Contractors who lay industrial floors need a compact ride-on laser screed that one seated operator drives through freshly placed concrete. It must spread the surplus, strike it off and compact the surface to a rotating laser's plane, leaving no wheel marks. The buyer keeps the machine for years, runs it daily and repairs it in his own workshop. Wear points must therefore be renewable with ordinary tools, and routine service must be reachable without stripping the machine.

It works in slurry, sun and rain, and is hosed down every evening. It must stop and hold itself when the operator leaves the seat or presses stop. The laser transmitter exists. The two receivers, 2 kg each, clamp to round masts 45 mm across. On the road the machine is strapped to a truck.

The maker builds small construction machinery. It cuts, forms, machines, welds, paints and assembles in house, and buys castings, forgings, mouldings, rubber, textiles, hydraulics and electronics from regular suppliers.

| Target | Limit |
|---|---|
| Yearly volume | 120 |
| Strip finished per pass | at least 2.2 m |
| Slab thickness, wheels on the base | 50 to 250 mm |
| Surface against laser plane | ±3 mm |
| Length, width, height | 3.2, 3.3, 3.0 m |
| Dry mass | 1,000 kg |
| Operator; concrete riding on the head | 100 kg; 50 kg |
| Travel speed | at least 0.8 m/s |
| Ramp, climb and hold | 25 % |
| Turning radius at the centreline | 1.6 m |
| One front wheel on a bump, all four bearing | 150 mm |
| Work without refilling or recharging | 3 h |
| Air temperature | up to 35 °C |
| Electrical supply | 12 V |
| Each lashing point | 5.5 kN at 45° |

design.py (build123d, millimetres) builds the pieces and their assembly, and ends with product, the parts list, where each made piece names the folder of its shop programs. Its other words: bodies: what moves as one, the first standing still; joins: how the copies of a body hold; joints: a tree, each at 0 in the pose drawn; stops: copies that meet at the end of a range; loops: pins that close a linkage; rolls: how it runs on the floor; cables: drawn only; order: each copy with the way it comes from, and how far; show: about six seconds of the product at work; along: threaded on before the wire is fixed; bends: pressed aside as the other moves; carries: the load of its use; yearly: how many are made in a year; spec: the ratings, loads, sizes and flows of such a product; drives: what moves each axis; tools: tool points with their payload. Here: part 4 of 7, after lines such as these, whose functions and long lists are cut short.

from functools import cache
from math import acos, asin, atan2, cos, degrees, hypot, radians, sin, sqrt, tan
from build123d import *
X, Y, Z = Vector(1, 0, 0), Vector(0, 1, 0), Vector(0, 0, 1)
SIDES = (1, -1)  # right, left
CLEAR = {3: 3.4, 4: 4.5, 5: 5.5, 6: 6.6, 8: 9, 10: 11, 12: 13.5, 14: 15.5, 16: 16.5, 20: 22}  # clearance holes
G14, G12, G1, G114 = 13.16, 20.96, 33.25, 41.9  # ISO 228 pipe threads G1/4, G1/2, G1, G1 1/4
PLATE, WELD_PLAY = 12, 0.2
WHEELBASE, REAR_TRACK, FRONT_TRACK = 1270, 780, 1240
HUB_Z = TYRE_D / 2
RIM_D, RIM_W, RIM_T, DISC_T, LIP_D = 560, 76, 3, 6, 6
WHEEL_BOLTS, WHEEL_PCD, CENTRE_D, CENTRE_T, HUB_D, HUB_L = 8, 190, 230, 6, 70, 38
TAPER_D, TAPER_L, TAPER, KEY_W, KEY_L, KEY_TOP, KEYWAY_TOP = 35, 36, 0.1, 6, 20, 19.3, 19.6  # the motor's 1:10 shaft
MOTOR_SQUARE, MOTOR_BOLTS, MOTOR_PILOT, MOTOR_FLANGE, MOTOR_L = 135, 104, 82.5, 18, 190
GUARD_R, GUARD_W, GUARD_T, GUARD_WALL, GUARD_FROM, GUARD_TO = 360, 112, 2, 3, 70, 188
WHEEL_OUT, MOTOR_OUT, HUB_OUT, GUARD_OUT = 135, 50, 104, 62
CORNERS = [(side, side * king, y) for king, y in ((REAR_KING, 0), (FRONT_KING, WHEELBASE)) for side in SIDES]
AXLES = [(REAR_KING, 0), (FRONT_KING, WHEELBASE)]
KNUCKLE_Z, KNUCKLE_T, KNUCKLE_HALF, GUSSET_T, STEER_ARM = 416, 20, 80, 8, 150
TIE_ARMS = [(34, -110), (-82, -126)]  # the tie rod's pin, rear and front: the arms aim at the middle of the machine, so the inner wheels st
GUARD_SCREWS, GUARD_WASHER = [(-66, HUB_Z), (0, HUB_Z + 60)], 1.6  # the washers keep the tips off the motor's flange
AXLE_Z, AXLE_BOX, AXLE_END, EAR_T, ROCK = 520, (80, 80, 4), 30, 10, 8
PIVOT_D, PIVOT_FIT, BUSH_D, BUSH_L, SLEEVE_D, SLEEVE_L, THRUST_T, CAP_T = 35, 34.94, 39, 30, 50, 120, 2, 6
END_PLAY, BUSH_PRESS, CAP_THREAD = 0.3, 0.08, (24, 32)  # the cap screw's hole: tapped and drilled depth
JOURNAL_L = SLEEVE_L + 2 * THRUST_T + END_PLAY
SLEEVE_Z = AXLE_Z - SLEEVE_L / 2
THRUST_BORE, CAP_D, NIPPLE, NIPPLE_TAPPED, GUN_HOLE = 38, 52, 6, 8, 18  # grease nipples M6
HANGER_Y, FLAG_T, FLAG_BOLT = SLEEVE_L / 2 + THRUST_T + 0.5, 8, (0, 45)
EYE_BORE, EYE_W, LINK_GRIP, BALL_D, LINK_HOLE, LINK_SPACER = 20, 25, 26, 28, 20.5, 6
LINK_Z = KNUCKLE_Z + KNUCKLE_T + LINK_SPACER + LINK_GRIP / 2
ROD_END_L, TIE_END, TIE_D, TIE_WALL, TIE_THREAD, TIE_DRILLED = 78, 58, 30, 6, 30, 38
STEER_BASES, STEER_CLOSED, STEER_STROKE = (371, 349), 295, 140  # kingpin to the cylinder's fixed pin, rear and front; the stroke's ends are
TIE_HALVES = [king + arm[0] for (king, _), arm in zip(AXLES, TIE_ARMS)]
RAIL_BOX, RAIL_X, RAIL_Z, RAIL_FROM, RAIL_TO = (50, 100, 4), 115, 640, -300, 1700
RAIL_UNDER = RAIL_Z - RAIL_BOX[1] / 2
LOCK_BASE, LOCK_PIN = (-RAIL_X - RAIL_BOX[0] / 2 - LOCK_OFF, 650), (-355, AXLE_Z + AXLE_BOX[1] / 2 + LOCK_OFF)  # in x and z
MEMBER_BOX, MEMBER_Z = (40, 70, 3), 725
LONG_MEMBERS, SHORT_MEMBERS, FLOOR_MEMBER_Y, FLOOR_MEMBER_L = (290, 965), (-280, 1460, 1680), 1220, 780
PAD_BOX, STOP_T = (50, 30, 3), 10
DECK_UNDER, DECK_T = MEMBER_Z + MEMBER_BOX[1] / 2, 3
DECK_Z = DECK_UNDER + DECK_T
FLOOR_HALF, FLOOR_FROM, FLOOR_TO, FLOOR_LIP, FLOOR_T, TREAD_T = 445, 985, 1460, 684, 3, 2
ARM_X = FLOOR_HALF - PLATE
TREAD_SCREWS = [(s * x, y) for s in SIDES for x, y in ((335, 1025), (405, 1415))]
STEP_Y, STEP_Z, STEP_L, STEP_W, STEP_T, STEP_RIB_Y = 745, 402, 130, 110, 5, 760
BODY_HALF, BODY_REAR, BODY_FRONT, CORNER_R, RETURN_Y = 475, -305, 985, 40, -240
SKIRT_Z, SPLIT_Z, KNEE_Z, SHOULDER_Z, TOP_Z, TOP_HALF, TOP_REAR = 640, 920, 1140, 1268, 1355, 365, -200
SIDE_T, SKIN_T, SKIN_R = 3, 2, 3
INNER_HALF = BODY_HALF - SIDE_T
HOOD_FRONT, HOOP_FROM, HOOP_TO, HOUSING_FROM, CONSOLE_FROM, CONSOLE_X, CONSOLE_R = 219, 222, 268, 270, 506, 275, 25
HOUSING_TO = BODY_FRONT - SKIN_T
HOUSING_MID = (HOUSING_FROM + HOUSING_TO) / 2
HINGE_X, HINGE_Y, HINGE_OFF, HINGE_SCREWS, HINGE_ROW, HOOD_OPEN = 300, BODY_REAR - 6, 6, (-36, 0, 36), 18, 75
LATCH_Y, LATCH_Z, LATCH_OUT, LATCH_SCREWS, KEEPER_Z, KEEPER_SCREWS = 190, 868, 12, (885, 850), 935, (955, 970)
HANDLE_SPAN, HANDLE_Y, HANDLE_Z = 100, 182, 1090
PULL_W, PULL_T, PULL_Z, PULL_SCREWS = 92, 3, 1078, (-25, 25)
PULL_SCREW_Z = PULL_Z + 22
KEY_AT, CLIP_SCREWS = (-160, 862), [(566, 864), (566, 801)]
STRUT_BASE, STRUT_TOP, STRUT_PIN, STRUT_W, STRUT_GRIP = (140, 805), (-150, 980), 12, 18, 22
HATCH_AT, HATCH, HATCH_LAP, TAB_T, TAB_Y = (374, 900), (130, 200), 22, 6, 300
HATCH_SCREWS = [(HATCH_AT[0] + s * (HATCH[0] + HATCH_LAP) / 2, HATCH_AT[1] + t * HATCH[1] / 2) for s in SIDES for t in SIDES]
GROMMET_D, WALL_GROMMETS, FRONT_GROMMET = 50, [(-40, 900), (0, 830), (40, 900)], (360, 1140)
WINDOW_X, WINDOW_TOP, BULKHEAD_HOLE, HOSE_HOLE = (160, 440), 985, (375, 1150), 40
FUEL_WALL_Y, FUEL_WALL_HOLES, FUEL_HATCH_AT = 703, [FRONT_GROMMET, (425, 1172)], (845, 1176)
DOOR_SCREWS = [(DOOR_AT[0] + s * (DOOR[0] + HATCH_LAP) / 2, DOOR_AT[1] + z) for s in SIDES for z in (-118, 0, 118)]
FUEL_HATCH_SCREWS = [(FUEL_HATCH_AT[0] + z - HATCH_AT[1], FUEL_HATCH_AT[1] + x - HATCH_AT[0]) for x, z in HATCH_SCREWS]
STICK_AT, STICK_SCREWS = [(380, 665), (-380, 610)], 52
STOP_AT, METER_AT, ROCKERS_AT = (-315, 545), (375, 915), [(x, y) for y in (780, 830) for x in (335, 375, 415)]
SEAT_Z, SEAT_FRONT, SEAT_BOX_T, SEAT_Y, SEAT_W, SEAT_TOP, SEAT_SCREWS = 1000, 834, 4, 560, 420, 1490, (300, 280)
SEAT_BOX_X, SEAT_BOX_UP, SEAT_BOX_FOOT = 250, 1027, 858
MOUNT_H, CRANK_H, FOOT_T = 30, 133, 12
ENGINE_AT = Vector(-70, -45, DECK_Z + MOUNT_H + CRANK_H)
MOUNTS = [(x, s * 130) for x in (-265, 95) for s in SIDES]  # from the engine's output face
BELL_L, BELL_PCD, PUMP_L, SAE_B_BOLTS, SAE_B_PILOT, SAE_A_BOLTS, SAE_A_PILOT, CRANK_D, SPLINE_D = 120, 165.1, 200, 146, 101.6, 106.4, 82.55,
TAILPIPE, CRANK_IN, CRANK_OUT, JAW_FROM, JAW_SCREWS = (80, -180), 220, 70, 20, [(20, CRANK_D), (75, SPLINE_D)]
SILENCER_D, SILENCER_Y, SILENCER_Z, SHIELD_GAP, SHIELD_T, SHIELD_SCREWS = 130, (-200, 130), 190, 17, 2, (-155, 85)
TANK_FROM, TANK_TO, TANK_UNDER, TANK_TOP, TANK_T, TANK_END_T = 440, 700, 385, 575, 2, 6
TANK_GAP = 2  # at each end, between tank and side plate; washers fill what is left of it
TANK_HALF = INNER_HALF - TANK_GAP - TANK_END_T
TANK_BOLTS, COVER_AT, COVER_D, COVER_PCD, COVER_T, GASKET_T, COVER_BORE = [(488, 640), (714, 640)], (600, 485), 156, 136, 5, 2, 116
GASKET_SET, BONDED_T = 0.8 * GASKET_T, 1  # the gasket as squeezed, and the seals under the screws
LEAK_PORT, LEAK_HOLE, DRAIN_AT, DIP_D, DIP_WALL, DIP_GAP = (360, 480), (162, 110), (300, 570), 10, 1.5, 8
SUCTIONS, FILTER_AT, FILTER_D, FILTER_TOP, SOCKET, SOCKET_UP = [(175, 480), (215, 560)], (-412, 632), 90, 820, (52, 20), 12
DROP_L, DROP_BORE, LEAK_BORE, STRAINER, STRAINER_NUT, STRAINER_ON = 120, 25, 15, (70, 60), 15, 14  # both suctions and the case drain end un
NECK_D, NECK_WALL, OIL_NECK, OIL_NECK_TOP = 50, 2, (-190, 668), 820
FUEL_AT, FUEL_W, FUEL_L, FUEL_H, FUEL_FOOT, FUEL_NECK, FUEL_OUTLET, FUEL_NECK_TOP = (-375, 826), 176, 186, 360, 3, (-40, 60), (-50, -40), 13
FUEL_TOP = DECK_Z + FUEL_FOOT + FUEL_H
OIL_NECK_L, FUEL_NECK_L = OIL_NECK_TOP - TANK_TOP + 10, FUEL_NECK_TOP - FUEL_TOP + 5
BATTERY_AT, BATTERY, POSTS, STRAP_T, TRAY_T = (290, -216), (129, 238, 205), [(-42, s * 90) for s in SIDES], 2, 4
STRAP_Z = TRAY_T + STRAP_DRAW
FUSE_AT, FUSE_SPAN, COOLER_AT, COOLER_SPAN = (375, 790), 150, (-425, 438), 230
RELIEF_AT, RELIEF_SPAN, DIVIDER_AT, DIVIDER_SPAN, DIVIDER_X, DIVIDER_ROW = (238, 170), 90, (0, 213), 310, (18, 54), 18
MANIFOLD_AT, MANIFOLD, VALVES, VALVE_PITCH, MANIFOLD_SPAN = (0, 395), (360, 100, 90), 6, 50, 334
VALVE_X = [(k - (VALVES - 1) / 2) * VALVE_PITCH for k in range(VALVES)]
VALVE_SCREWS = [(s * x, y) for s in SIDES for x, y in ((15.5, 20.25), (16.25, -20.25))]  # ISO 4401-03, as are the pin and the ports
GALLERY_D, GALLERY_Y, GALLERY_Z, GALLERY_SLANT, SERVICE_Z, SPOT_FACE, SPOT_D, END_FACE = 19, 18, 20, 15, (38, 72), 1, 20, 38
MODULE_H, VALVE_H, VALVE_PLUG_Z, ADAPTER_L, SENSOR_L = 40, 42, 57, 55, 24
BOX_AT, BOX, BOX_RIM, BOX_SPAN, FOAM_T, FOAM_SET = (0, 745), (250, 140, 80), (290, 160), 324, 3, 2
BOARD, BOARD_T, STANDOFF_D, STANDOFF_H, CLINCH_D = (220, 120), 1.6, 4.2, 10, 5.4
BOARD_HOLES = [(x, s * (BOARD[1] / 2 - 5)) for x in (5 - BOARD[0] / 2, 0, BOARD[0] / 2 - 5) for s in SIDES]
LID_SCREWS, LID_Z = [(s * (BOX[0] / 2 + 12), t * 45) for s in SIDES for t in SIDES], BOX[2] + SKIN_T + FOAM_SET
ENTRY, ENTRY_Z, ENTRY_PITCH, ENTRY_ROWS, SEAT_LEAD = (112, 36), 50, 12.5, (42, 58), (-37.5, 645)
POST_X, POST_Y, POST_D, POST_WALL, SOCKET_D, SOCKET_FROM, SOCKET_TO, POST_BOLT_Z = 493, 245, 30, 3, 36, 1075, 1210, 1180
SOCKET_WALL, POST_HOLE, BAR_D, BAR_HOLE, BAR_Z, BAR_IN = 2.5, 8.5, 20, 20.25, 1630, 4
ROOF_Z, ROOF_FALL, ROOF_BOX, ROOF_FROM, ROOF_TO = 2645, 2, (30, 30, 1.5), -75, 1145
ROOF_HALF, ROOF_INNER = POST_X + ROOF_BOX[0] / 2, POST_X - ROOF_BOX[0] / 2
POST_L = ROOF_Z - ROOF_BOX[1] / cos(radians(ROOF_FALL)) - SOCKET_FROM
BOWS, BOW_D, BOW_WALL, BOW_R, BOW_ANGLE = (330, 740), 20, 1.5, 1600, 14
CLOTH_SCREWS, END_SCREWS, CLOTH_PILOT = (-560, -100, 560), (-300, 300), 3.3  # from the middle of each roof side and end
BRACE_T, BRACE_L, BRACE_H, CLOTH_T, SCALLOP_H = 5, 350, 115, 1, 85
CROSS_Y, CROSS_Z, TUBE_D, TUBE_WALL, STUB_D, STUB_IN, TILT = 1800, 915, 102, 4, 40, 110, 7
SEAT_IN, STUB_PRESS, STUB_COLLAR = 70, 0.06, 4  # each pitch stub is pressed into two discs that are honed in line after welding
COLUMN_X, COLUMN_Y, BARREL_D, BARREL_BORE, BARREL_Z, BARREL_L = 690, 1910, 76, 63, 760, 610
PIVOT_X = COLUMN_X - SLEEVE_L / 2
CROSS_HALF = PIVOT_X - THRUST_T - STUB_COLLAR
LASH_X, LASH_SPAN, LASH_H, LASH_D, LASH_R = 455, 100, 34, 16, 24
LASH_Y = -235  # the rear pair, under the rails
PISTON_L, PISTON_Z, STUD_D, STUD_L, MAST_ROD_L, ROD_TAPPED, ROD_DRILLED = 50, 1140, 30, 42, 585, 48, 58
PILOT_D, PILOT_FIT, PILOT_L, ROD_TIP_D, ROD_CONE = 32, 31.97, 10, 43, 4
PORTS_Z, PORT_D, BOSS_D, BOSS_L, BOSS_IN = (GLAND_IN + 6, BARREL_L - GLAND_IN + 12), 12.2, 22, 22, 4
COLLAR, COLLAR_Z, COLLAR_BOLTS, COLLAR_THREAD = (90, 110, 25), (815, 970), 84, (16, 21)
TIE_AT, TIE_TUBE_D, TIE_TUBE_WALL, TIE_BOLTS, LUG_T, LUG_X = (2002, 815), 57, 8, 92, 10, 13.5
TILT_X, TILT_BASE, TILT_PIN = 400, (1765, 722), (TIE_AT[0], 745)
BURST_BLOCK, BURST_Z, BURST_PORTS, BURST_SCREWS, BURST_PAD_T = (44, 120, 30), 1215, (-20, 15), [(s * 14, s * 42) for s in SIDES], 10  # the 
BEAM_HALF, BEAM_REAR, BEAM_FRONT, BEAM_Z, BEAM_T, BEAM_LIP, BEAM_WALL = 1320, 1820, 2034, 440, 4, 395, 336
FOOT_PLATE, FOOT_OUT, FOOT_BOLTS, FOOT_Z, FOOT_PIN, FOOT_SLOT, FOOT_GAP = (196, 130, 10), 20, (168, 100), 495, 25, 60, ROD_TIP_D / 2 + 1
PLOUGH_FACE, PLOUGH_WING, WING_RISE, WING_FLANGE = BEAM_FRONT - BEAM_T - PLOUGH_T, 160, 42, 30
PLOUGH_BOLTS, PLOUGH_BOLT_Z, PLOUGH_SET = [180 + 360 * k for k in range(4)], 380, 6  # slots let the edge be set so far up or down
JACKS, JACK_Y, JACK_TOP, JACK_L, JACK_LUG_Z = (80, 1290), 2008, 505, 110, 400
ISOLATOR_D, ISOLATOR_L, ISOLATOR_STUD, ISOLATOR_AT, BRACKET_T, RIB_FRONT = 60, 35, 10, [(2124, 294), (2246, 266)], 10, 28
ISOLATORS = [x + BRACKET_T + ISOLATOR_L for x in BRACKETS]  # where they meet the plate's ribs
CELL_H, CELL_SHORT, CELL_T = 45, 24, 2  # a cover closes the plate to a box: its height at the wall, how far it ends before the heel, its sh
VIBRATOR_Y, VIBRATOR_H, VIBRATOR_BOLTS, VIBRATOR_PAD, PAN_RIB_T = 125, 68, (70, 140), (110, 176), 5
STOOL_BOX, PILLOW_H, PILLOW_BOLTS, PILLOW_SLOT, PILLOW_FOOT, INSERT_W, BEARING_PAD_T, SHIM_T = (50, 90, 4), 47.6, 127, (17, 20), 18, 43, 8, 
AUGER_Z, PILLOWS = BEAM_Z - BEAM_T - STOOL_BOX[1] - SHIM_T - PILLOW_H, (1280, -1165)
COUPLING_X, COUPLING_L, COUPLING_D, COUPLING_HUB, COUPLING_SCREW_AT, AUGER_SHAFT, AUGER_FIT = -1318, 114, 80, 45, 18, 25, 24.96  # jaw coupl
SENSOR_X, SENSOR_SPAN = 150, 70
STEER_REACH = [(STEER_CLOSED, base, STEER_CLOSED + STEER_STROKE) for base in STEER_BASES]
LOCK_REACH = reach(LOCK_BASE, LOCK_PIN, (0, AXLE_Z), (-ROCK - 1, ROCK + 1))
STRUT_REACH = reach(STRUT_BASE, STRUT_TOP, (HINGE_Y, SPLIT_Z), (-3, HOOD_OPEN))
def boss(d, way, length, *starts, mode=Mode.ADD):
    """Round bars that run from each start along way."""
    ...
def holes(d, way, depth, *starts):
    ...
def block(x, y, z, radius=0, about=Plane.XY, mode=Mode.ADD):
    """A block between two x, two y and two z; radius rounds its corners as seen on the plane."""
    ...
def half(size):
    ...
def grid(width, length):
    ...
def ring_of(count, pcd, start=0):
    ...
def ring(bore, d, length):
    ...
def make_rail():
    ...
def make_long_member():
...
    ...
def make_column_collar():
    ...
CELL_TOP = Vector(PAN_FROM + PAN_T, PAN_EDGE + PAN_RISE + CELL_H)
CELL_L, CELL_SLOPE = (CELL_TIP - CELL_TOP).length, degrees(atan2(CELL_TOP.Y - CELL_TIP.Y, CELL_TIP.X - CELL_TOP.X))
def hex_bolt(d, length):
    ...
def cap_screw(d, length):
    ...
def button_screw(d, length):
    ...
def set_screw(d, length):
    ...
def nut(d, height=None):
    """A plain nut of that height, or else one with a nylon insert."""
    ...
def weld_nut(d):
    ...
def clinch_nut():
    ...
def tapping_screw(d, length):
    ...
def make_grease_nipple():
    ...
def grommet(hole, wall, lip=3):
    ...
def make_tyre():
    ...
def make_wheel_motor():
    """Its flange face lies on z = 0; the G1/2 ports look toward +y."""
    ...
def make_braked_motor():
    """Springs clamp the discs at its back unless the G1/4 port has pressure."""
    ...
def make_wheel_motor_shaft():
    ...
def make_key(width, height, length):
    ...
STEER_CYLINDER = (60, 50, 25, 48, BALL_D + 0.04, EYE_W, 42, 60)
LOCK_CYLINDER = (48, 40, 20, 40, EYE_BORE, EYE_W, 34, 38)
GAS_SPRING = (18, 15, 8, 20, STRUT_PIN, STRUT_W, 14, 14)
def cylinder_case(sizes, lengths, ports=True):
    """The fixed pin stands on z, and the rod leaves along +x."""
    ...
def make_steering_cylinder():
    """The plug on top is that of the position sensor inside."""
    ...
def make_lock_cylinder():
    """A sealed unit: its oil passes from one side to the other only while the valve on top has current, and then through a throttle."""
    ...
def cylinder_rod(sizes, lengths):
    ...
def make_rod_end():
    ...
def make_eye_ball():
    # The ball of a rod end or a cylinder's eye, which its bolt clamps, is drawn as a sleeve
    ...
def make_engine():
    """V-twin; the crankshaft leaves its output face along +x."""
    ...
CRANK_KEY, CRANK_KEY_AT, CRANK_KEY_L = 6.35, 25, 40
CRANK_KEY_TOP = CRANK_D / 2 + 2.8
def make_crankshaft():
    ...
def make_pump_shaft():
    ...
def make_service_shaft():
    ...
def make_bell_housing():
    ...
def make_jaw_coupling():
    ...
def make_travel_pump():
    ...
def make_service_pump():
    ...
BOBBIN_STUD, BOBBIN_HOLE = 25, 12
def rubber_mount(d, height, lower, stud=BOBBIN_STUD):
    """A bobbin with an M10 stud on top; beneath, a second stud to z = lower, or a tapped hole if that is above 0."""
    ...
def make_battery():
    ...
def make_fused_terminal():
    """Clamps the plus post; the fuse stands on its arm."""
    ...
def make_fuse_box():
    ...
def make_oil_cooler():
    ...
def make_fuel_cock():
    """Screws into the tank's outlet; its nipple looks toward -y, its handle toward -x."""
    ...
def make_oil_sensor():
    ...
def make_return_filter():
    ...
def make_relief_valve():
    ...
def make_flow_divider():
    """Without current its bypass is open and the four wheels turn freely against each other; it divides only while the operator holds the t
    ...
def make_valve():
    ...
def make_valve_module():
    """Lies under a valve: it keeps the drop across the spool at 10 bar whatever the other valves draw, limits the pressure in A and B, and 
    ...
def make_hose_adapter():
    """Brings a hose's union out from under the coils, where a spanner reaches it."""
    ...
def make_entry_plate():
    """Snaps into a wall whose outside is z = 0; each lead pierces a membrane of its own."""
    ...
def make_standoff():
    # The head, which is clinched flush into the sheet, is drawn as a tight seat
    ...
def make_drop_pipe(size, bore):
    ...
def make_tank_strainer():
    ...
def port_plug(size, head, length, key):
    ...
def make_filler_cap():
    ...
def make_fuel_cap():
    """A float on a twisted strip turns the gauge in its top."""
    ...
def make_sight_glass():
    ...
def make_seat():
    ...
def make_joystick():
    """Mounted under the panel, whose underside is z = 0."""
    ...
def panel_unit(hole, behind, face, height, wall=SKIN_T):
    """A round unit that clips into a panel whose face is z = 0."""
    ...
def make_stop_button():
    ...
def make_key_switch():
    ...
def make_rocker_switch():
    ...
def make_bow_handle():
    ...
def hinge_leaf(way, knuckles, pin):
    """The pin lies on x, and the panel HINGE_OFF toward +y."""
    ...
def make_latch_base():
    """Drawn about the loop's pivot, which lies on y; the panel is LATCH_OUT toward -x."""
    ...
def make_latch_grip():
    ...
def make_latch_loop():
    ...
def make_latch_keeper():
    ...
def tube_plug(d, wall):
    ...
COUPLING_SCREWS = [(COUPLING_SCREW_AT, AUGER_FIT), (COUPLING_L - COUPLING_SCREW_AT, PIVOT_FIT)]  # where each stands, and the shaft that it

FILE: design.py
def make_vibrator():
    axis = (0, VIBRATOR_H)
    with BuildPart() as part:
        block(half(VIBRATOR_BOLTS[0] + 30), half(VIBRATOR_BOLTS[1] + 26), (0, 12), 10)
        block(half(90), half(70), (10, 40))
        boss(112, X, 110, (-55, *axis))
        boss(104, X, 236, (-118, *axis))
        block(half(70), half(64), (VIBRATOR_H + 40, VIBRATOR_H + 84), 6)
        holes(96, X, 54, (-114, *axis), (60, *axis))
        holes(17.1, X, 130, (-65, *axis))
        holes(4, -Z, 60, (-90, *axis), (90, *axis))  # drains
        holes(CLEAR[10], Z, 12, *grid(*VIBRATOR_BOLTS))
    return part.part


def make_vibrator_rotor():
    with BuildPart() as part:
        boss(17, X, 210, (-105, 0, 0))
        for x in (-100.1, 60.1):
            boss(62, X, 40, (x, 0, -11))
    return part.part


def make_tilt_sensor():
    with BuildPart() as part:
        block(half(SENSOR_SPAN + 18), half(50), (0, 4), 6)
        block(half(50), half(50), (4, 30), 5)
        holes(CLEAR[6], Z, 4, *pair((0, 0), SENSOR_SPAN))
    return part.part


# ---------------------------------------------------------------- places


def at(origin, way=Z, across=None):
    """A place whose z points along way, and whose x along across."""
    return Location(Plane(origin, x_dir=across, z_dir=way))


def side_view(x, y=0, z=0):
    """For a plate drawn in y and z; its thickness runs toward +x."""
    return at((x, y, z), X, Y)


def front_view(y, side=1, x=0, z=0):
    """For a plate drawn in x and z; on the left it is turned over."""
    return at((x, y, z), -side * Y, side * X)


def facing(side, x, y, z):
    """Upright, with x pointing outward on that side."""
    return at((x, y, z), Z, side * X)


def along_link(base, pin, x, origin):
    return at((x, *origin), X, (0, pin[0] - base[0], pin[1] - base[1]))


KINGS = [facing(side, x, y, 0) for side, x, y in CORNERS]
HUBS = [king * at((0, 0, HUB_Z), X, -Z) for king in KINGS]
MOTORS = [hub * Pos(0, 0, MOTOR_OUT) * Rot(0, 0, turn) for hub, turn in zip(HUBS, (0, 180, 180, 0))]
SLEEVES = [*[at((x, y, SLEEVE_Z), Z, Y if y else -Y) for _, x, y in CORNERS], at((0, WHEELBASE - SLEEVE_L / 2, AXLE_Z), Y, -Z), *[at((s * PIVOT_X, CROSS_Y, CROSS_Z), s * X, Z) for s in SIDES]]
CAPS = [p * Pos(0, 0, SLEEVE_L / 2 + HANGER_Y + PLATE if k == 4 else JOURNAL_L - THRUST_T) for k, p in enumerate(SLEEVES)]
KNUCKLE_PLATES = [at((x, y, KNUCKLE_Z + KNUCKLE_T * (side < 0)), side * Z, side * X) for side, x, y in CORNERS]
TIE_PINS = [Vector(s * x, y + arm[1], LINK_Z) for x, (_, y), arm in zip(TIE_HALVES, AXLES, TIE_ARMS) for s in SIDES]
RAM_PINS = [Vector(king, y + STEER_ARM, LINK_Z) for king, y in AXLES]
RAM_BASES = [pin - base * X for pin, base in zip(RAM_PINS, STEER_BASES)]
LINK_BOLTS, LUG_BOLTS = [at(p + LINK_GRIP / 2 * Z, -Z) for p in TIE_PINS + RAM_PINS], [at(p - LINK_GRIP / 2 * Z) for p in RAM_BASES]
ROD_ENDS = [facing(-side, *p) for p, (side, _, _) in zip(TIE_PINS, CORNERS)]
LUG_SPOTS = [s * TILT_X + x for s in SIDES for x in (LUG_X, -LUG_X - LUG_T)]
CLEVISES = [at((s * (TILT_X - LUG_X - LUG_T), *p), s * X) for p in (TILT_BASE, TILT_PIN) for s in SIDES]
FOOT_PINS = [at((s * COLUMN_X, COLUMN_Y - FOOT_GAP - PLATE, FOOT_Z), Y) for s in SIDES]
LOCK_ENDS = [Vector(x, WHEELBASE, z) for x, z in (LOCK_BASE, LOCK_PIN)]
LOCK_ON, LOCK_ROD_ON = [at(p, Y, LOCK_ENDS[1] - LOCK_ENDS[0]) for p in LOCK_ENDS]
LOCK_PINS = [at(p - (LUG_X + LUG_T) * Y, Y) for p in LOCK_ENDS]
PIN_ENDS = [p * Pos(0, 0, sizes[3]) for places, sizes in ((CLEVISES, CLEVIS_PIN), (FOOT_PINS, FOOT_PIVOT), (LOCK_PINS, CLEVIS_PIN)) for p in places]
COLUMNS = [Pos(s * COLUMN_X, COLUMN_Y) for s in SIDES]
BURST_PADS = [at((s * (COLUMN_X - BARREL_D / 2), COLUMN_Y, BURST_Z), -s * X, -s * Y) for s in SIDES]
BURST_VALVES = [p * Pos(0, 0, BURST_PAD_T) for p in BURST_PADS]
PISTONS = [c * Pos(0, 0, PISTON_Z + PISTON_L / 2) for c in COLUMNS]
GLANDS = [c * p for c in COLUMNS for p in (Pos(0, 0, BARREL_Z + BARREL_L), at((0, 0, BARREL_Z), -Z, X))]
COVERS = [at((s * (INNER_HALF - TANK_GAP), *COVER_AT), s * X, s * Y) for s in SIDES]
LATCHES = [facing(s, s * (BODY_HALF + LATCH_OUT), LATCH_Y, LATCH_Z) for s in SIDES]
HINGE_SPOTS = [(s * HINGE_X + x, z) for z in (SPLIT_Z - HINGE_ROW, SPLIT_Z + HINGE_ROW) for s in SIDES for x in HINGE_SCREWS]
LATCH_SPOTS = [(s, z) for rows in (LATCH_SCREWS, KEEPER_SCREWS) for s in SIDES for z in rows]
STRUT_X = PLATE + STRUT_GRIP / 2 - INNER_HALF - 0.5
STRUT_PADS = [side_view(-INNER_HALF, *STRUT_BASE), at((SKIN_T - BODY_HALF, *STRUT_TOP), X, Z)]
HATCH_SPOTS = [(s * x, z) for s in SIDES for x, z in HATCH_SCREWS]
BATTERY_ON, ROCK_ON = at((*BATTERY_AT, DECK_Z), Z, -Y), at((0, WHEELBASE - HANGER_Y - PLATE, AXLE_Z), -Y, X)
PLUS, MINUS = [(BATTERY_ON * Pos(*p, BATTERY[2])).position for p in POSTS]

ENGINE, FUEL, BOX_ON, MANIFOLD_ON = Pos(ENGINE_AT), Pos(*FUEL_AT, DECK_Z), Pos(*BOX_AT, DECK_Z), Pos(*MANIFOLD_AT, DECK_Z)
OIL_SENSOR = MANIFOLD_ON * at((SPOT_FACE - MANIFOLD[0] / 2, -GALLERY_Y, GALLERY_Z), -X)
STATIONS = [MANIFOLD_ON * Pos(x, 0, MANIFOLD[2] + MODULE_H) for x in VALVE_X]
FUEL_PORT, DRAIN = FUEL * Pos(*FUEL_OUTLET, FUEL_FOOT + FUEL_H + SKIN_T), at((*DRAIN_AT, TANK_UNDER), -Z)
ROOF = Pos(0, POST_Y, ROOF_Z) * Rot(-ROOF_FALL, 0, 0)
CELL_ON = Pos(0, CELL_TOP.X, CELL_TOP.Y) * Rot(-CELL_SLOPE, 0, 0)
SOLE = CELL_ON * Pos(0, VIBRATOR_Y, CELL_T)
INSERTS = [at((x - s * INSERT_W / 2, COLUMN_Y, AUGER_Z), s * X, Z) for s, x in zip(SIDES, PILLOWS)]
AUGER_DRIVE = at((-BEAM_HALF - PLATE, COLUMN_Y, AUGER_Z), X, Z)
FOOT_SPOTS = [(s * (COLUMN_X + FOOT_OUT) + x, COLUMN_Y + y) for s in SIDES for x, y in grid(*FOOT_BOLTS)]
PILLOW_SPOTS = [(x, COLUMN_Y + y) for x in PILLOWS for y in half(PILLOW_BOLTS)]
ISOLATOR_SPOTS = [at((s * x, *p), s * X) for s in SIDES for x in ISOLATORS for p in ISOLATOR_AT]
PLOUGH_SPOTS = [(s * x, PLOUGH_BOLT_Z) for s in SIDES for x in PLOUGH_BOLTS]
JACK_SPOTS = [(s * x, JACK_Y) for s in SIDES for x in JACKS]
COUPLING_ON = at((COUPLING_X, COLUMN_Y, AUGER_Z), X, Z)


def copies(piece, places):
    return [place * piece for place in places]


if __name__ == "__main__":
    m5, m5_nut, m10_nut, m10_washer, m16_nut, bush = button_screw(5, 12), nut(5), nut(10), ring(10.5, 20, 2), nut(16), ring(PIVOT_D, BUSH_D + BUSH_PRESS, BUSH_L)
    assembly = Compound(children=[
        *copies(make_rail(), [at((s * RAIL_X, (RAIL_FROM + RAIL_TO) / 2, RAIL_Z), Y, X) for s in SIDES]),  # Rail
        *copies(make_long_member(), [side_view(0, y, MEMBER_Z) for y in LONG_MEMBERS]),  # Long member
        *copies(make_short_member(), [side_view(0, y, MEMBER_Z) for y in SHORT_MEMBERS]),  # Short member
        side_view(0, FLOOR_MEMBER_Y, MEMBER_Z) * make_floor_member(),  # Floor member-1
        *copies(make_deck_bearer(), [at((s * RAIL_X, (LONG_MEMBERS[0] + SHORT_MEMBERS[0]) / 2, MEMBER_Z), Y, X) for s in SIDES]),  # Deck bearer
        *copies(make_axle_pad(), [at((s * RAIL_X, 0, RAIL_UNDER - PAD_BOX[1] / 2), Y, X) for s in SIDES]),  # Axle pad
        *copies(make_rock_stop(), [Pos(s * RAIL_X, WHEELBASE, RAIL_UNDER - STOP_T) for s in SIDES]),  # Rock stop
        *copies(make_axle_hanger(), [front_view(WHEELBASE - s * HANGER_Y, s, 0, AXLE_Z) for s in SIDES]),  # Axle hanger
        Pos(0, 0, DECK_UNDER) * make_deck(),  # Deck-1
        side_view(INNER_HALF) * make_right_side_plate(),  # Right side plate-1
        side_view(-BODY_HALF) * make_left_side_plate(),  # Left side plate-1
        Pos(0, 0, SKIRT_Z) * make_rear_skirt(),  # Rear skirt-1
        Pos(0, HOOP_TO) * make_hoop(),  # Hoop-1
        front_view(HOOP_TO) * make_bulkhead(),  # Bulkhead-1
        *copies(make_step(), [facing(s, s * BODY_HALF, STEP_Y, STEP_Z) for s in SIDES]),  # Step
        *copies(make_step_rib(), [front_view(STEP_RIB_Y + s * STEP_T / 2, s) for s in SIDES]),  # Step rib
        *copies(make_housing_tab(), [side_view(x, TAB_Y, SPLIT_Z) for x in (INNER_HALF - TAB_T, -INNER_HALF)]),  # Housing tab
        *copies(weld_nut(10), [at((*p, DECK_UNDER), -Z) for p in MOUNT_SPOTS] + [at((s * TANK_HALF, *p), -s * X) for s in SIDES for p in TANK_BOLTS] + [at((x, PLOUGH_FACE, z), -Y) for x, z in PLOUGH_SPOTS]),  # Weld nut M10
        *copies(weld_nut(8), [at((*p, DECK_UNDER), -Z) for p in TEE_SPOTS + DECK_NUTS]),  # Weld nut M8
        *copies(weld_nut(6), [at((*p, DECK_UNDER), -Z) for p in TREAD_SCREWS] + [at((s * SEAT_BOX_X, HOOP_TO - SIDE_T, SEAT_BOX_UP), -Y) for s in SIDES] + [at((*p, BEAM_Z - BEAM_T), -Z) for p in pair((SENSOR_X, COLUMN_Y), SENSOR_SPAN)] + [at((*p, DECK_UNDER), -Z) for p in JUNCTION_SPOTS]),  # Weld nut M6
        *copies(weld_nut(5), [at((s * INNER_HALF, LATCH_Y, z), -s * X) for s, z in LATCH_SPOTS[:4]] + [at((x, HOUSING_TO, z), -Y) for x, z in HATCH_SPOTS] + [at((x, BODY_REAR + SIDE_T, z), Y) for x, z in HINGE_SPOTS[:6]] + [side_view(SKIN_T - BODY_HALF, *p) for p in DOOR_SCREWS + FUEL_HATCH_SCREWS]),  # Weld nut M5
        Pos() * make_floor(),  # Floor-1
        Pos(0, 0, DECK_UNDER + FLOOR_T) * make_tread_plate(),  # Tread plate-1
        *copies(button_screw(6, 12), [Pos(*p, DECK_UNDER + FLOOR_T + TREAD_T) for p in TREAD_SCREWS]),  # Tread screw
        Pos(0, 0, DECK_UNDER) * make_arm_deck(),  # Arm deck-1
        *copies(make_arm_plate(), [side_view(ARM_X), side_view(-FLOOR_HALF)]),  # Arm plate
        at((-CROSS_HALF, CROSS_Y, CROSS_Z), X) * make_crossbeam(),  # Crossbeam-1
        *copies(make_lashing_eye(), [Pos(s * LASH_X, CROSS_Y, CROSS_Z + TUBE_D / 2) for s in SIDES] + [at((s * RAIL_X, LASH_Y, RAIL_UNDER), -Z, Y) for s in SIDES]),  # Lashing eye
        *copies(make_pitch_stub(), [p * Pos(0, 0, -THRUST_T) for p in SLEEVES[5:]]),  # Pitch stub
        *copies(make_tube_disc(), [p * Pos(0, 0, z) for p in SLEEVES[5:] for z in (-THRUST_T - STUB_COLLAR - PLATE, -THRUST_T - STUB_COLLAR - SEAT_IN)]),  # Tube disc
        *copies(make_base_lug(), [side_view(x) for x in LUG_SPOTS]),  # Base lug
        side_view(0, 0, AXLE_Z) * make_rear_axle_beam(),  # Rear axle beam-1
        side_view(0, WHEELBASE, AXLE_Z) * make_front_axle_beam(),  # Front axle beam-1
        *copies(make_axle_ear(), [king * Pos(0, 0, AXLE_Z + z) for king in KINGS for z in (AXLE_BOX[1] / 2, -AXLE_BOX[1] / 2 - EAR_T)]),  # Axle ear
        *copies(make_cylinder_lug(), [Pos(p) * Pos(0, -STEER_ARM, LINK_GRIP / 2) for p in RAM_BASES]),  # Cylinder lug
        *copies(make_pivot_sleeve(), SLEEVES),  # Pivot sleeve
        *copies(bush, [p * Pos(0, 0, z) for p in SLEEVES for z in (0, SLEEVE_L - BUSH_L)]),  # Pivot bush
        *copies(ring(THRUST_BORE, CAP_D, THRUST_T), [p * Pos(0, 0, z) for p in SLEEVES for z in (-THRUST_T, SLEEVE_L)]),  # Thrust washer
        *copies(make_grease_nipple(), [p * at((SLEEVE_D / 2, 0, SLEEVE_L / 2), X) for p in SLEEVES] + [at((s * (COLUMN_X + ROD_TIP_D / 2), COLUMN_Y, FOOT_Z), s * X) for s in SIDES]),  # Grease nipple
        *copies(make_end_cap(), CAPS),  # End cap
        *copies(hex_bolt(12, 25), [p * Pos(0, 0, CAP_T) for p in CAPS]),  # Cap bolt
        at((0, WHEELBASE - HANGER_Y - PLATE, AXLE_Z), Y) * make_rock_pin(),  # Rock pin-1
        ROCK_ON * make_pin_flag(),  # Pin flag-1
        ROCK_ON * Pos(*FLAG_BOLT, FLAG_T) * hex_bolt(10, 20),  # Flag bolt-1
        *copies(make_lock_lug(), [at(p + y * Y, Y, across) for p, across in zip(LOCK_ENDS, (-Z, -X)) for y in (LUG_X, -LUG_X - LUG_T)]),  # Lock lug
        LOCK_ON * make_lock_cylinder(),  # Lock cylinder-1
        LOCK_ROD_ON * cylinder_rod(LOCK_CYLINDER, LOCK_REACH),  # Lock rod-1
        *copies(make_knuckle_plate(), KNUCKLE_PLATES[:2]),  # Knuckle plate
        *copies(make_front_knuckle_plate(), KNUCKLE_PLATES[2:]),  # Front knuckle plate
        *copies(make_motor_plate(), [king * side_view(MOTOR_OUT, 0, HUB_Z) for king in KINGS]),  # Motor plate
        *copies(make_knuckle_gusset(), [king * front_view(y, 1, 0, KNUCKLE_Z) for king in KINGS for y in (KNUCKLE_HALF, GUSSET_T - KNUCKLE_HALF)]),  # Knuckle gusset
        *copies(make_kingpin(), [p * Pos(0, 0, -THRUST_T) for p in SLEEVES[:4]]),  # Kingpin
        *copies(make_wheel_motor(), MOTORS[:2]),  # Wheel motor
        *copies(make_braked_motor(), MOTORS[2:]),  # Braked motor
        *copies(make_wheel_motor_shaft(), [hub * Pos(0, 0, MOTOR_OUT) for hub in HUBS[:2]]),  # Wheel motor shaft
        *copies(make_wheel_motor_shaft(), [hub * Pos(0, 0, MOTOR_OUT) for hub in HUBS[2:]]),  # Braked motor shaft
        *copies(cap_screw(12, 30), [m * at((*p, -MOTOR_FLANGE), -Z) for m in MOTORS for p in grid(MOTOR_BOLTS, MOTOR_BOLTS)]),  # Motor screw
        *copies(make_mudguard_wall(), [side_view(x + s * (GUARD_OUT + GUARD_WALL / 2), y, HUB_Z) for s, x, y in CORNERS]),  # Mudguard wall
        *copies(make_mudguard(), [side_view(x + s * (GUARD_OUT + GUARD_WALL + GUARD_W / 2), y, HUB_Z) for s, x, y in CORNERS]),  # Mudguard
        *copies(ring(8.4, 16, GUARD_WASHER), [at((x + s * (GUARD_OUT + GUARD_WALL), y + v, z), s * X) for s, x, y in CORNERS for v, z in GUARD_SCREWS]),  # Mudguard washer
        *copies(hex_bolt(8, 16), [at((x + s * (GUARD_OUT + GUARD_WALL + GUARD_WASHER), y + v, z), s * X) for s, x, y in CORNERS for v, z in GUARD_SCREWS]),  # Mudguard bolt
        *copies(make_key(KEY_W, KEY_W, KEY_L), [hub * Pos(KEY_TOP, 0, HUB_OUT + 8) for hub in HUBS]),  # Hub key
        *copies(make_hub(), [hub * Pos(0, 0, HUB_OUT) for hub in HUBS]),  # Hub
        *copies(make_hub_flange(), [hub * Pos(0, 0, WHEEL_OUT - DISC_T / 2 - PLATE) for hub in HUBS]),  # Hub flange
        *copies(ring(21, 37, 3), [hub * Pos(0, 0, HUB_OUT + HUB_L) for hub in HUBS]),  # Hub washer
        *copies(nut(20, 18), [hub * Pos(0, 0, HUB_OUT + HUB_L + 3) for hub in HUBS]),  # Hub nut
        *copies(make_wheel_disc(), [hub * Pos(0, 0, WHEEL_OUT - DISC_T / 2) for hub in HUBS]),  # Wheel disc
        *copies(make_wheel_centre(), [hub * Pos(0, 0, WHEEL_OUT + DISC_T / 2) for hub in HUBS]),  # Wheel centre
        *copies(make_rim(), [hub * Pos(0, 0, WHEEL_OUT - RIM_W / 2) for hub in HUBS]),  # Rim
        *copies(make_rim_lip(), [hub * Pos(0, 0, WHEEL_OUT + z) for hub in HUBS for z in half(RIM_W - LIP_D)]),  # Rim lip
        *copies(make_tyre(), [hub * Pos(0, 0, WHEEL_OUT) for hub in HUBS]),  # Tyre
        *copies(hex_bolt(12, 25), [hub * Pos(*p, WHEEL_OUT + DISC_T / 2 + CENTRE_T) for hub in HUBS for p in WHEEL_BOLT_AT]),  # Wheel bolt
        *copies(hex_bolt(20, 80), [p * Rot(180, 0, 0) for p in LINK_BOLTS]),  # Link bolt
        *copies(hex_bolt(20, 65), [p * Rot(180, 0, 0) for p in LUG_BOLTS]),  # Lug bolt
        *copies(ring(LINK_HOLE, BALL_D + 4, LINK_SPACER), [p * Pos(0, 0, LINK_GRIP) for p in LINK_BOLTS]),  # Link spacer
        *copies(nut(20), [p * Pos(0, 0, LINK_GRIP + LINK_SPACER + KNUCKLE_T) for p in LINK_BOLTS] + [p * Pos(0, 0, LINK_GRIP + PLATE) for p in LUG_BOLTS]),  # Link nut
        *copies(make_eye_ball(), [Pos(p) for p in TIE_PINS]),  # Rod end ball
        *copies(make_eye_ball(), [Pos(p) for p in RAM_PINS + RAM_BASES]),  # Cylinder ball
        at(TIE_PINS[1] + TIE_END * X, X) * make_rear_tie_rod(),  # Rear tie rod-1
        at(TIE_PINS[3] + TIE_END * X, X) * make_front_tie_rod(),  # Front tie rod-1
        *copies(make_rod_end(), ROD_ENDS),  # Rod end
        *copies(nut(20, 10), [p * at((TIE_END, 0, 0), -X, Y) for p in ROD_ENDS]),  # Lock nut
        *copies(make_steering_cylinder(), [Pos(p) for p in RAM_BASES]),  # Steering cylinder
        *copies(cylinder_rod(STEER_CYLINDER, STEER_REACH[0]), [Pos(p) for p in RAM_PINS]),  # Steering rod
        Pos() * make_oil_tank(),  # Oil tank-1
        Pos(0, 0, TANK_TOP - TANK_T) * make_oil_tank_lid(),  # Oil tank lid-1
        *copies(make_oil_tank_end(), [side_view(TANK_HALF), side_view(TANK_GAP - INNER_HALF)]),  # Oil tank end
        Pos(*OIL_NECK, OIL_NECK_TOP - OIL_NECK_L) * make_oil_neck(),  # Oil neck-1
        *copies(ring(G114, *SOCKET), [Pos(*p, TANK_TOP + SOCKET_UP - SOCKET[1]) for p in (*SUCTIONS, FILTER_AT, LEAK_PORT)]),  # Tank socket
        *copies(make_drop_pipe(G1, DROP_BORE), [Pos(*p, TANK_TOP + SOCKET_UP) for p in SUCTIONS]),  # Suction pipe
        Pos(*LEAK_PORT, TANK_TOP + SOCKET_UP) * make_drop_pipe(G12, LEAK_BORE),  # Case drain pipe-1
        *copies(make_tank_strainer(), [Pos(*p, TANK_TOP + SOCKET_UP - DROP_L + STRAINER_ON) for p in SUCTIONS]),  # Tank strainer
        *copies(hex_bolt(10, 25), [at((s * BODY_HALF, *p), s * X) for s in SIDES for p in TANK_BOLTS]),  # Tank bolt
        *copies(m10_washer, [at((s * INNER_HALF, *p), -s * X) for s in SIDES for p in TANK_BOLTS]),  # Tank washer
        *copies(make_cover_gasket(), COVERS),  # Cover gasket
        *copies(make_tank_cover(), [p * Pos(0, 0, GASKET_SET) for p in COVERS]),  # Tank cover
        *copies(ring(6.7, 11, BONDED_T), [p * Pos(*q, GASKET_SET + COVER_T) for p in COVERS for q in COVER_SCREWS]),  # Cover bolt seal
        *copies(hex_bolt(6, 16), [p * Pos(*q, GASKET_SET + COVER_T + BONDED_T) for p in COVERS for q in COVER_SCREWS]),  # Cover bolt
        *copies(ring(5.7, 10, BONDED_T), [p * at((u, 0, GASKET_SET), -Z) for p in COVERS for u in half(HANDLE_SPAN)]),  # Handle screw seal
        DRAIN * Pos(0, 0, BOSS_L) * port_plug(G14, 19, 10, 6),  # Drain plug-1
        *copies(make_sight_glass(), [p * Pos(0, 34, GASKET_SET + COVER_T) for p in COVERS]),  # Sight glass
        *copies(make_bow_handle(), [p * Pos(0, 0, GASKET_SET + COVER_T) for p in COVERS]),  # Cover handle
        *copies(make_bow_handle(), [at((s * BODY_HALF, HANDLE_Y, HANDLE_Z), s * X, Z) for s in SIDES]),  # Hood handle
        *copies(m5, [p * at((u, 0, GASKET_SET - BONDED_T), -Z) for p in COVERS for u in half(HANDLE_SPAN)] + [at((s * (BODY_HALF - SKIN_T), HANDLE_Y, HANDLE_Z + z), -s * X) for s in SIDES for z in half(HANDLE_SPAN)]),  # Handle screw
        Pos(*OIL_NECK, OIL_NECK_TOP) * make_filler_cap(),  # Filler cap-1
        FUEL * Pos(*FUEL_NECK, FUEL_NECK_TOP - DECK_Z) * make_fuel_cap(),  # Fuel cap-1
        FUEL * Pos(*FUEL_NECK, TOP_Z - SKIN_T - DECK_Z) * grommet(NECK_D + 6, SKIN_T, 3.5),  # Neck grommet-1
        *copies(rubber_mount(50, MOUNT_H, -BOBBIN_STUD), [ENGINE * Pos(*p, -CRANK_H - MOUNT_H) for p in MOUNTS]),  # Engine mount
        *copies(m10_nut, [ENGINE * Pos(*p, FOOT_T - CRANK_H) for p in MOUNTS]),  # Mount nut
        ENGINE * make_engine(),  # Engine-1
        ENGINE * make_crankshaft(),  # Crankshaft-1
        ENGINE * make_heat_shield(),  # Heat shield-1
        *copies(hex_bolt(6, 12), [ENGINE * at(Vector(p) + SHIELD_T * X, X) for p in SHIELD_SPOTS]),  # Shield screw
        ENGINE * at((CRANK_KEY_AT, CRANK_KEY_TOP, 0), X, Y) * make_key(CRANK_KEY, CRANK_KEY, CRANK_KEY_L),  # Crank key-1
        ENGINE * Pos(BELL_L, 0, 0) * make_pump_shaft(),  # Pump shaft-1
        ENGINE * Pos(BELL_L + PUMP_L, 0, 0) * make_service_shaft(),  # Service pump shaft-1
        ENGINE * Pos(JAW_FROM, 0, 0) * make_jaw_coupling(),  # Jaw coupling-1
        *copies(set_screw(8, 16), [*[ENGINE * Pos(JAW_FROM + x, 0, d / 2 + 16) for x, d in JAW_SCREWS], *[COUPLING_ON * at((0, d / 2 + 16, z), Y) for z, d in COUPLING_SCREWS]]),  # Coupling screw
        ENGINE * make_bell_housing(),  # Bell housing-1
        *copies(cap_screw(10, 30), [ENGINE * at((12, *p), X) for p in ring_of(4, BELL_PCD, 45)] + [ENGINE * at((BELL_L + PUMP_L + 14, y, 0), X) for y in half(SAE_A_BOLTS)]),  # Flange screw
        ENGINE * Pos(BELL_L, 0, 0) * make_travel_pump(),  # Travel pump-1
        *copies(cap_screw(12, 30), [ENGINE * at((BELL_L + 14, y, 0), X) for y in half(SAE_B_BOLTS)]),  # Pump screw
        ENGINE * Pos(BELL_L + PUMP_L, 0, 0) * make_service_pump(),  # Service pump-1
        *copies(hex_bolt(8, 20), [Pos(*p, DECK_Z + t) for p, t in DECK_SCREWS]),  # Deck bolt
        FUEL * make_fuel_tank_foot(),  # Fuel tank foot-1
        *copies(make_fuel_tank_half(), [FUEL * facing(s, 0, 0, FUEL_FOOT) for s in SIDES]),  # Fuel tank half
        Pos(*FUEL_AT, FUEL_TOP) * make_fuel_tank_top(),  # Fuel tank top-1
        FUEL * Pos(*FUEL_NECK, FUEL_NECK_TOP - FUEL_NECK_L - DECK_Z) * make_fuel_neck(),  # Fuel neck-1
        FUEL_PORT * Pos(0, 0, -BOSS_IN - DIP_L) * make_dip_tube(),  # Dip tube-1
        FUEL_PORT * Pos(0, 0, BOSS_L) * make_fuel_cock(),  # Fuel cock-1
        BATTERY_ON * make_battery(),  # Battery-1
        Pos(PLUS) * make_fused_terminal(),  # Fused terminal-1
        BATTERY_ON * make_battery_tray(),  # Battery tray-1
        *copies(make_battery_clamp(), [BATTERY_ON * facing(s, 0, 0, STRAP_Z) for s in SIDES]),  # Battery clamp
        Pos(*FUSE_AT, DECK_Z) * make_fuse_box(),  # Fuse box-1
        facing(-1, *COOLER_AT, DECK_Z) * make_oil_cooler(),  # Oil cooler-1
        Pos(*FILTER_AT, TANK_TOP + SOCKET_UP) * make_return_filter(),  # Return filter-1
        Pos(*RELIEF_AT, DECK_Z) * make_relief_valve(),  # Relief valve-1
        Pos(*DIVIDER_AT, DECK_Z) * make_flow_divider(),  # Flow divider-1
        MANIFOLD_ON * make_manifold(),  # Manifold-1
        *copies(cap_screw(8, 110), [MANIFOLD_ON * Pos(*p, MANIFOLD[2]) for p in MANIFOLD_SCREWS]),  # Manifold screw
        OIL_SENSOR * make_oil_sensor(),  # Oil sensor-1
        *copies(make_hose_adapter(), [MANIFOLD_ON * at((x, MANIFOLD[1] / 2 - SPOT_FACE, z), Y) for x in VALVE_X for z in SERVICE_Z]),  # Hose adapter
        *copies(make_valve_module(), [p * Pos(0, 0, -MODULE_H) for p in STATIONS]),  # Valve module
        *copies(make_valve(), STATIONS[:2] + STATIONS[4:]),  # Valve
        STATIONS[2] * make_valve(),  # Auger valve-1
        STATIONS[3] * make_valve(),  # Pitch valve-1
        *copies(cap_screw(5, 90), [p * Pos(*q, VALVE_H) for p in STATIONS for q in VALVE_SCREWS]),  # Valve screw
        BOX_ON * make_control_box(),  # Control box-1
        *copies(make_control_box_end(), [BOX_ON * facing(s, 0, 0, 0) for s in SIDES]),  # Control box end
        BOX_ON * Pos(0, 0, BOX[2]) * make_control_box_rim(),  # Control box rim-1

        BOX_ON * at((0, -BOX[1] / 2, ENTRY_Z), -Y, X) * make_entry_plate(),  # Entry plate-1
        *copies(make_standoff(), [BOX_ON * Pos(*p) for p in BOARD_HOLES]),  # Standoff
        BOX_ON * Pos(0, 0, STANDOFF_H) * make_controller_board(),  # Controller board-1
        *copies(button_screw(3, 8), [BOX_ON * Pos(*p, STANDOFF_H + BOARD_T) for p in BOARD_HOLES]),  # Board screw
        BOX_ON * Pos(0, 0, BOX[2] + SKIN_T) * make_lid_gasket(),  # Lid gasket-1
        BOX_ON * Pos(0, 0, LID_Z) * make_control_lid(),  # Control lid-1
        *copies(button_screw(4, 10), [BOX_ON * Pos(*p, LID_Z + SKIN_T) for p in LID_SCREWS]),  # Lid screw
        *copies(clinch_nut(), [BOX_ON * at((*p, BOX[2]), -Z) for p in LID_SCREWS]),  # Lid nut
        Pos() * make_right_housing(),  # Right housing-1
        Pos() * make_left_housing(),  # Left housing-1
        *copies(make_console_wall(), [facing(s, s * CONSOLE_X, HOUSING_MID, DECK_Z) for s in SIDES]),  # Console wall
        *copies(make_console_back(), [front_view(CONSOLE_FROM + SKIN_T * (s > 0), s) for s in SIDES]),  # Console back
        *copies(make_console_front(), [front_view(HOUSING_TO + SKIN_T * (s > 0), s) for s in SIDES]),  # Console front
        *copies(make_console_hatch(), [front_view(BODY_FRONT + SKIN_T * (s > 0), s) for s in SIDES] + [at((-BODY_HALF, FUEL_HATCH_AT[0] - HATCH_AT[1], FUEL_HATCH_AT[1] - HATCH_AT[0]), -X, Z)]),  # Console hatch
        side_view(-BODY_HALF - SKIN_T) * make_cooler_cover(),  # Cooler cover-1
        front_view(FUEL_WALL_Y, -1) * make_fuel_wall(),  # Fuel wall-1
        *copies(m5, [at((x, BODY_FRONT + SKIN_T, z), Y) for x, z in HATCH_SPOTS] + [at((-BODY_HALF - SKIN_T, *p), -X) for p in DOOR_SCREWS + FUEL_HATCH_SCREWS]),  # Hatch screw
        *copies(grommet(GROMMET_D, SKIN_T), [at((s * CONSOLE_X, HOUSING_MID + y, z), s * X) for s in SIDES for y, z in WALL_GROMMETS] + [at((s * FRONT_GROMMET[0], HOUSING_TO, FRONT_GROMMET[1]), Y) for s in SIDES] + [at((-x, FUEL_WALL_Y, z), Y) for x, z in FUEL_WALL_HOLES]),  # Grommet
        *copies(grommet(HOSE_HOLE, DECK_T), [Pos(*p, DECK_UNDER) for p in (SUCTIONS[0], LEAK_HOLE)]),  # Deck grommet
        Pos(*SEAT_LEAD, SEAT_Z - SEAT_BOX_T) * grommet(HOSE_HOLE, SEAT_BOX_T),  # Seat grommet-1
        Pos(*SUCTIONS[1], DECK_UNDER) * grommet(GROMMET_D, DECK_T),  # Suction grommet-1
        *copies(grommet(HOSE_HOLE, SIDE_T), [at((s * BULKHEAD_HOLE[0], HOOP_TO, BULKHEAD_HOLE[1]), -Y) for s in SIDES]),  # Bulkhead grommet
        *copies(make_joystick(), [Pos(*p, TOP_Z - SKIN_T) for p in STICK_AT]),  # Joystick
        *copies(m5, [Pos(x + u, y + v, TOP_Z) for x, y in STICK_AT for u, v in grid(STICK_SCREWS, STICK_SCREWS)]),  # Joystick screw
        Pos(*METER_AT, TOP_Z) * panel_unit(52, 45, 58, 6),  # Voltmeter-1
        Pos(*STOP_AT, TOP_Z) * make_stop_button(),  # Stop button-1
        *copies(make_rocker_switch(), [Pos(*p, TOP_Z) for p in ROCKERS_AT]),  # Rocker switch
        side_view(BODY_HALF, *KEY_AT) * make_key_switch(),  # Key switch-1
        *copies(m5, [side_view(BODY_HALF, *p) for p in CLIP_SCREWS]),  # Clip screw
        *copies(m5_nut, [at((INNER_HALF, *p), -X) for p in CLIP_SCREWS]),  # Clip nut
        Pos() * make_seat_box(),  # Seat box-1
        *copies(hex_bolt(6, 16), [at((s * SEAT_BOX_X, HOOP_TO + SEAT_BOX_T, SEAT_BOX_UP), Y) for s in SIDES]),  # Seat box bolt
        Pos(0, SEAT_Y, SEAT_Z) * make_seat(),  # Seat-1
        *copies(hex_bolt(8, 16), [at((x, SEAT_Y + y, SEAT_Z - SEAT_BOX_T), -Z) for x, y in grid(*SEAT_SCREWS)]),  # Seat bolt
        Pos() * make_hood_shell(),  # Hood shell-1
        Pos() * make_hood_back(),  # Hood back-1
        Location(SLOPE) * make_hood_slope(),  # Hood slope-1
        Pos(0, BODY_REAR, PULL_Z) * make_hood_pull(),  # Hood pull-1
        *copies(hinge_leaf(-1, [(-48, -20), (20, 48)], True), [Pos(s * HINGE_X, HINGE_Y, SPLIT_Z) for s in SIDES]),  # Fixed hinge leaf
        *copies(hinge_leaf(1, [(-19.8, 19.8)], False), [Pos(s * HINGE_X, HINGE_Y, SPLIT_Z) for s in SIDES]),  # Hood hinge leaf
        *copies(m5, [at((x, BODY_REAR - 2, z), -Y) for x, z in HINGE_SPOTS] + [at((x, BODY_REAR - PULL_T, PULL_SCREW_Z), -Y) for x in PULL_SCREWS]),  # Hinge screw
        *copies(m5_nut, [at((x, BODY_REAR + SKIN_T, z), Y) for x, z in HINGE_SPOTS[6:] + [(x, PULL_SCREW_Z) for x in PULL_SCREWS]]),  # Hinge nut
        *copies(make_latch_base(), LATCHES),  # Latch base
        *copies(make_latch_grip(), LATCHES),  # Latch grip
        *copies(make_latch_loop(), LATCHES),  # Latch loop
        *copies(make_latch_keeper(), [facing(s, s * BODY_HALF, LATCH_Y, KEEPER_Z) for s in SIDES]),  # Latch keeper
        *copies(m5, [at((s * (BODY_HALF + 2), LATCH_Y, z), s * X) for s, z in LATCH_SPOTS]),  # Latch screw
        *copies(m5_nut, [at((s * (BODY_HALF - SKIN_T), LATCH_Y, z), -s * X) for s, z in LATCH_SPOTS[4:]]),  # Latch nut
        along_link(STRUT_TOP, STRUT_BASE, STRUT_X, STRUT_TOP) * cylinder_case(GAS_SPRING, STRUT_REACH, False),  # Gas spring-1
        along_link(STRUT_TOP, STRUT_BASE, STRUT_X, STRUT_BASE) * cylinder_rod(GAS_SPRING, STRUT_REACH),  # Gas spring rod-1
        *copies(make_strut_pad(), STRUT_PADS),  # Strut pad
        *copies(make_strut_stud(), [p * at((0, 0, PLATE + STRUT_GRIP), -Z) for p in STRUT_PADS]),  # Strut stud
        *copies(make_post_socket(), [Pos(s * POST_X, POST_Y, SOCKET_FROM) for s in SIDES]),  # Post socket
        Pos(POST_X, POST_Y, SOCKET_FROM) * make_right_post(),  # Right post-1
        Pos(-POST_X, POST_Y, SOCKET_FROM) * make_left_post(),  # Left post-1
        *copies(tube_plug(POST_D, POST_WALL), [at((s * POST_X, POST_Y, SOCKET_FROM), -Z) for s in SIDES]),  # Post plug
        *copies(hex_bolt(8, 50), [at((s * POST_X, POST_Y - SOCKET_D / 2, POST_BOLT_Z), -Y, Z) for s in SIDES]),  # Post bolt
        *copies(nut(8), [at((s * POST_X, POST_Y + SOCKET_D / 2, POST_BOLT_Z), Y, Z) for s in SIDES]),  # Post nut
        at((-BAR_L / 2, POST_Y, BAR_Z), X) * make_canopy_bar(),  # Canopy bar-1
        *copies(make_roof_side(), [ROOF * at((s * POST_X, (ROOF_FROM + ROOF_TO) / 2, -ROOF_BOX[1] / 2), Y, X) for s in SIDES]),  # Roof side
        *copies(make_roof_end(), [ROOF * side_view(0, y, -ROOF_BOX[1] / 2) for y in (ROOF_FROM + ROOF_BOX[0] / 2, ROOF_TO - ROOF_BOX[0] / 2)]),  # Roof end
        *copies(make_roof_bow(), [ROOF * Pos(0, y, -ROOF_BOX[1] / 2) for y in BOWS]),  # Roof bow
        *copies(make_roof_brace(), [side_view(s * POST_X, POST_Y + POST_D / 2, SOCKET_FROM + POST_L - POST_D / 2 * tan(radians(ROOF_FALL))) for s in SIDES]),  # Roof brace
        ROOF * make_roof_cloth(),  # Roof cloth-1
        *copies(make_side_valance(), [ROOF * side_view(x, (ROOF_FROM + ROOF_TO) / 2) for x in (ROOF_HALF, -ROOF_HALF - CLOTH_T)]),  # Side valance
        ROOF * front_view(ROOF_TO + CLOTH_T) * make_front_valance(),  # Front valance-1
        ROOF * front_view(ROOF_FROM) * make_rear_valance(),  # Rear valance-1
        *copies(tapping_screw(4.2, 13), [ROOF * at((s * (ROOF_HALF + CLOTH_T), (ROOF_FROM + ROOF_TO) / 2 + y, -ROOF_BOX[1] / 2), s * X) for s in SIDES for y in CLOTH_SCREWS] + [ROOF * at((x, y + s * CLOTH_T, -ROOF_BOX[1] / 2), s * Y) for s, y in zip(SIDES, (ROOF_TO, ROOF_FROM)) for x in END_SCREWS]),  # Cloth screw
        *copies(make_barrel(), [c * Pos(0, 0, BARREL_Z) for c in COLUMNS]),  # Barrel
        *copies(make_port_boss(), [c * at((0, BARREL_D / 2, BARREL_Z + z), Y) for c in COLUMNS for z in PORTS_Z] + [FUEL_PORT, DRAIN]),  # Port boss
        *copies(make_column_collar(), [c * Pos(0, 0, z) for c in COLUMNS for z in COLLAR_Z]),  # Column collar
        *copies(make_burst_pad(), BURST_PADS),  # Burst pad
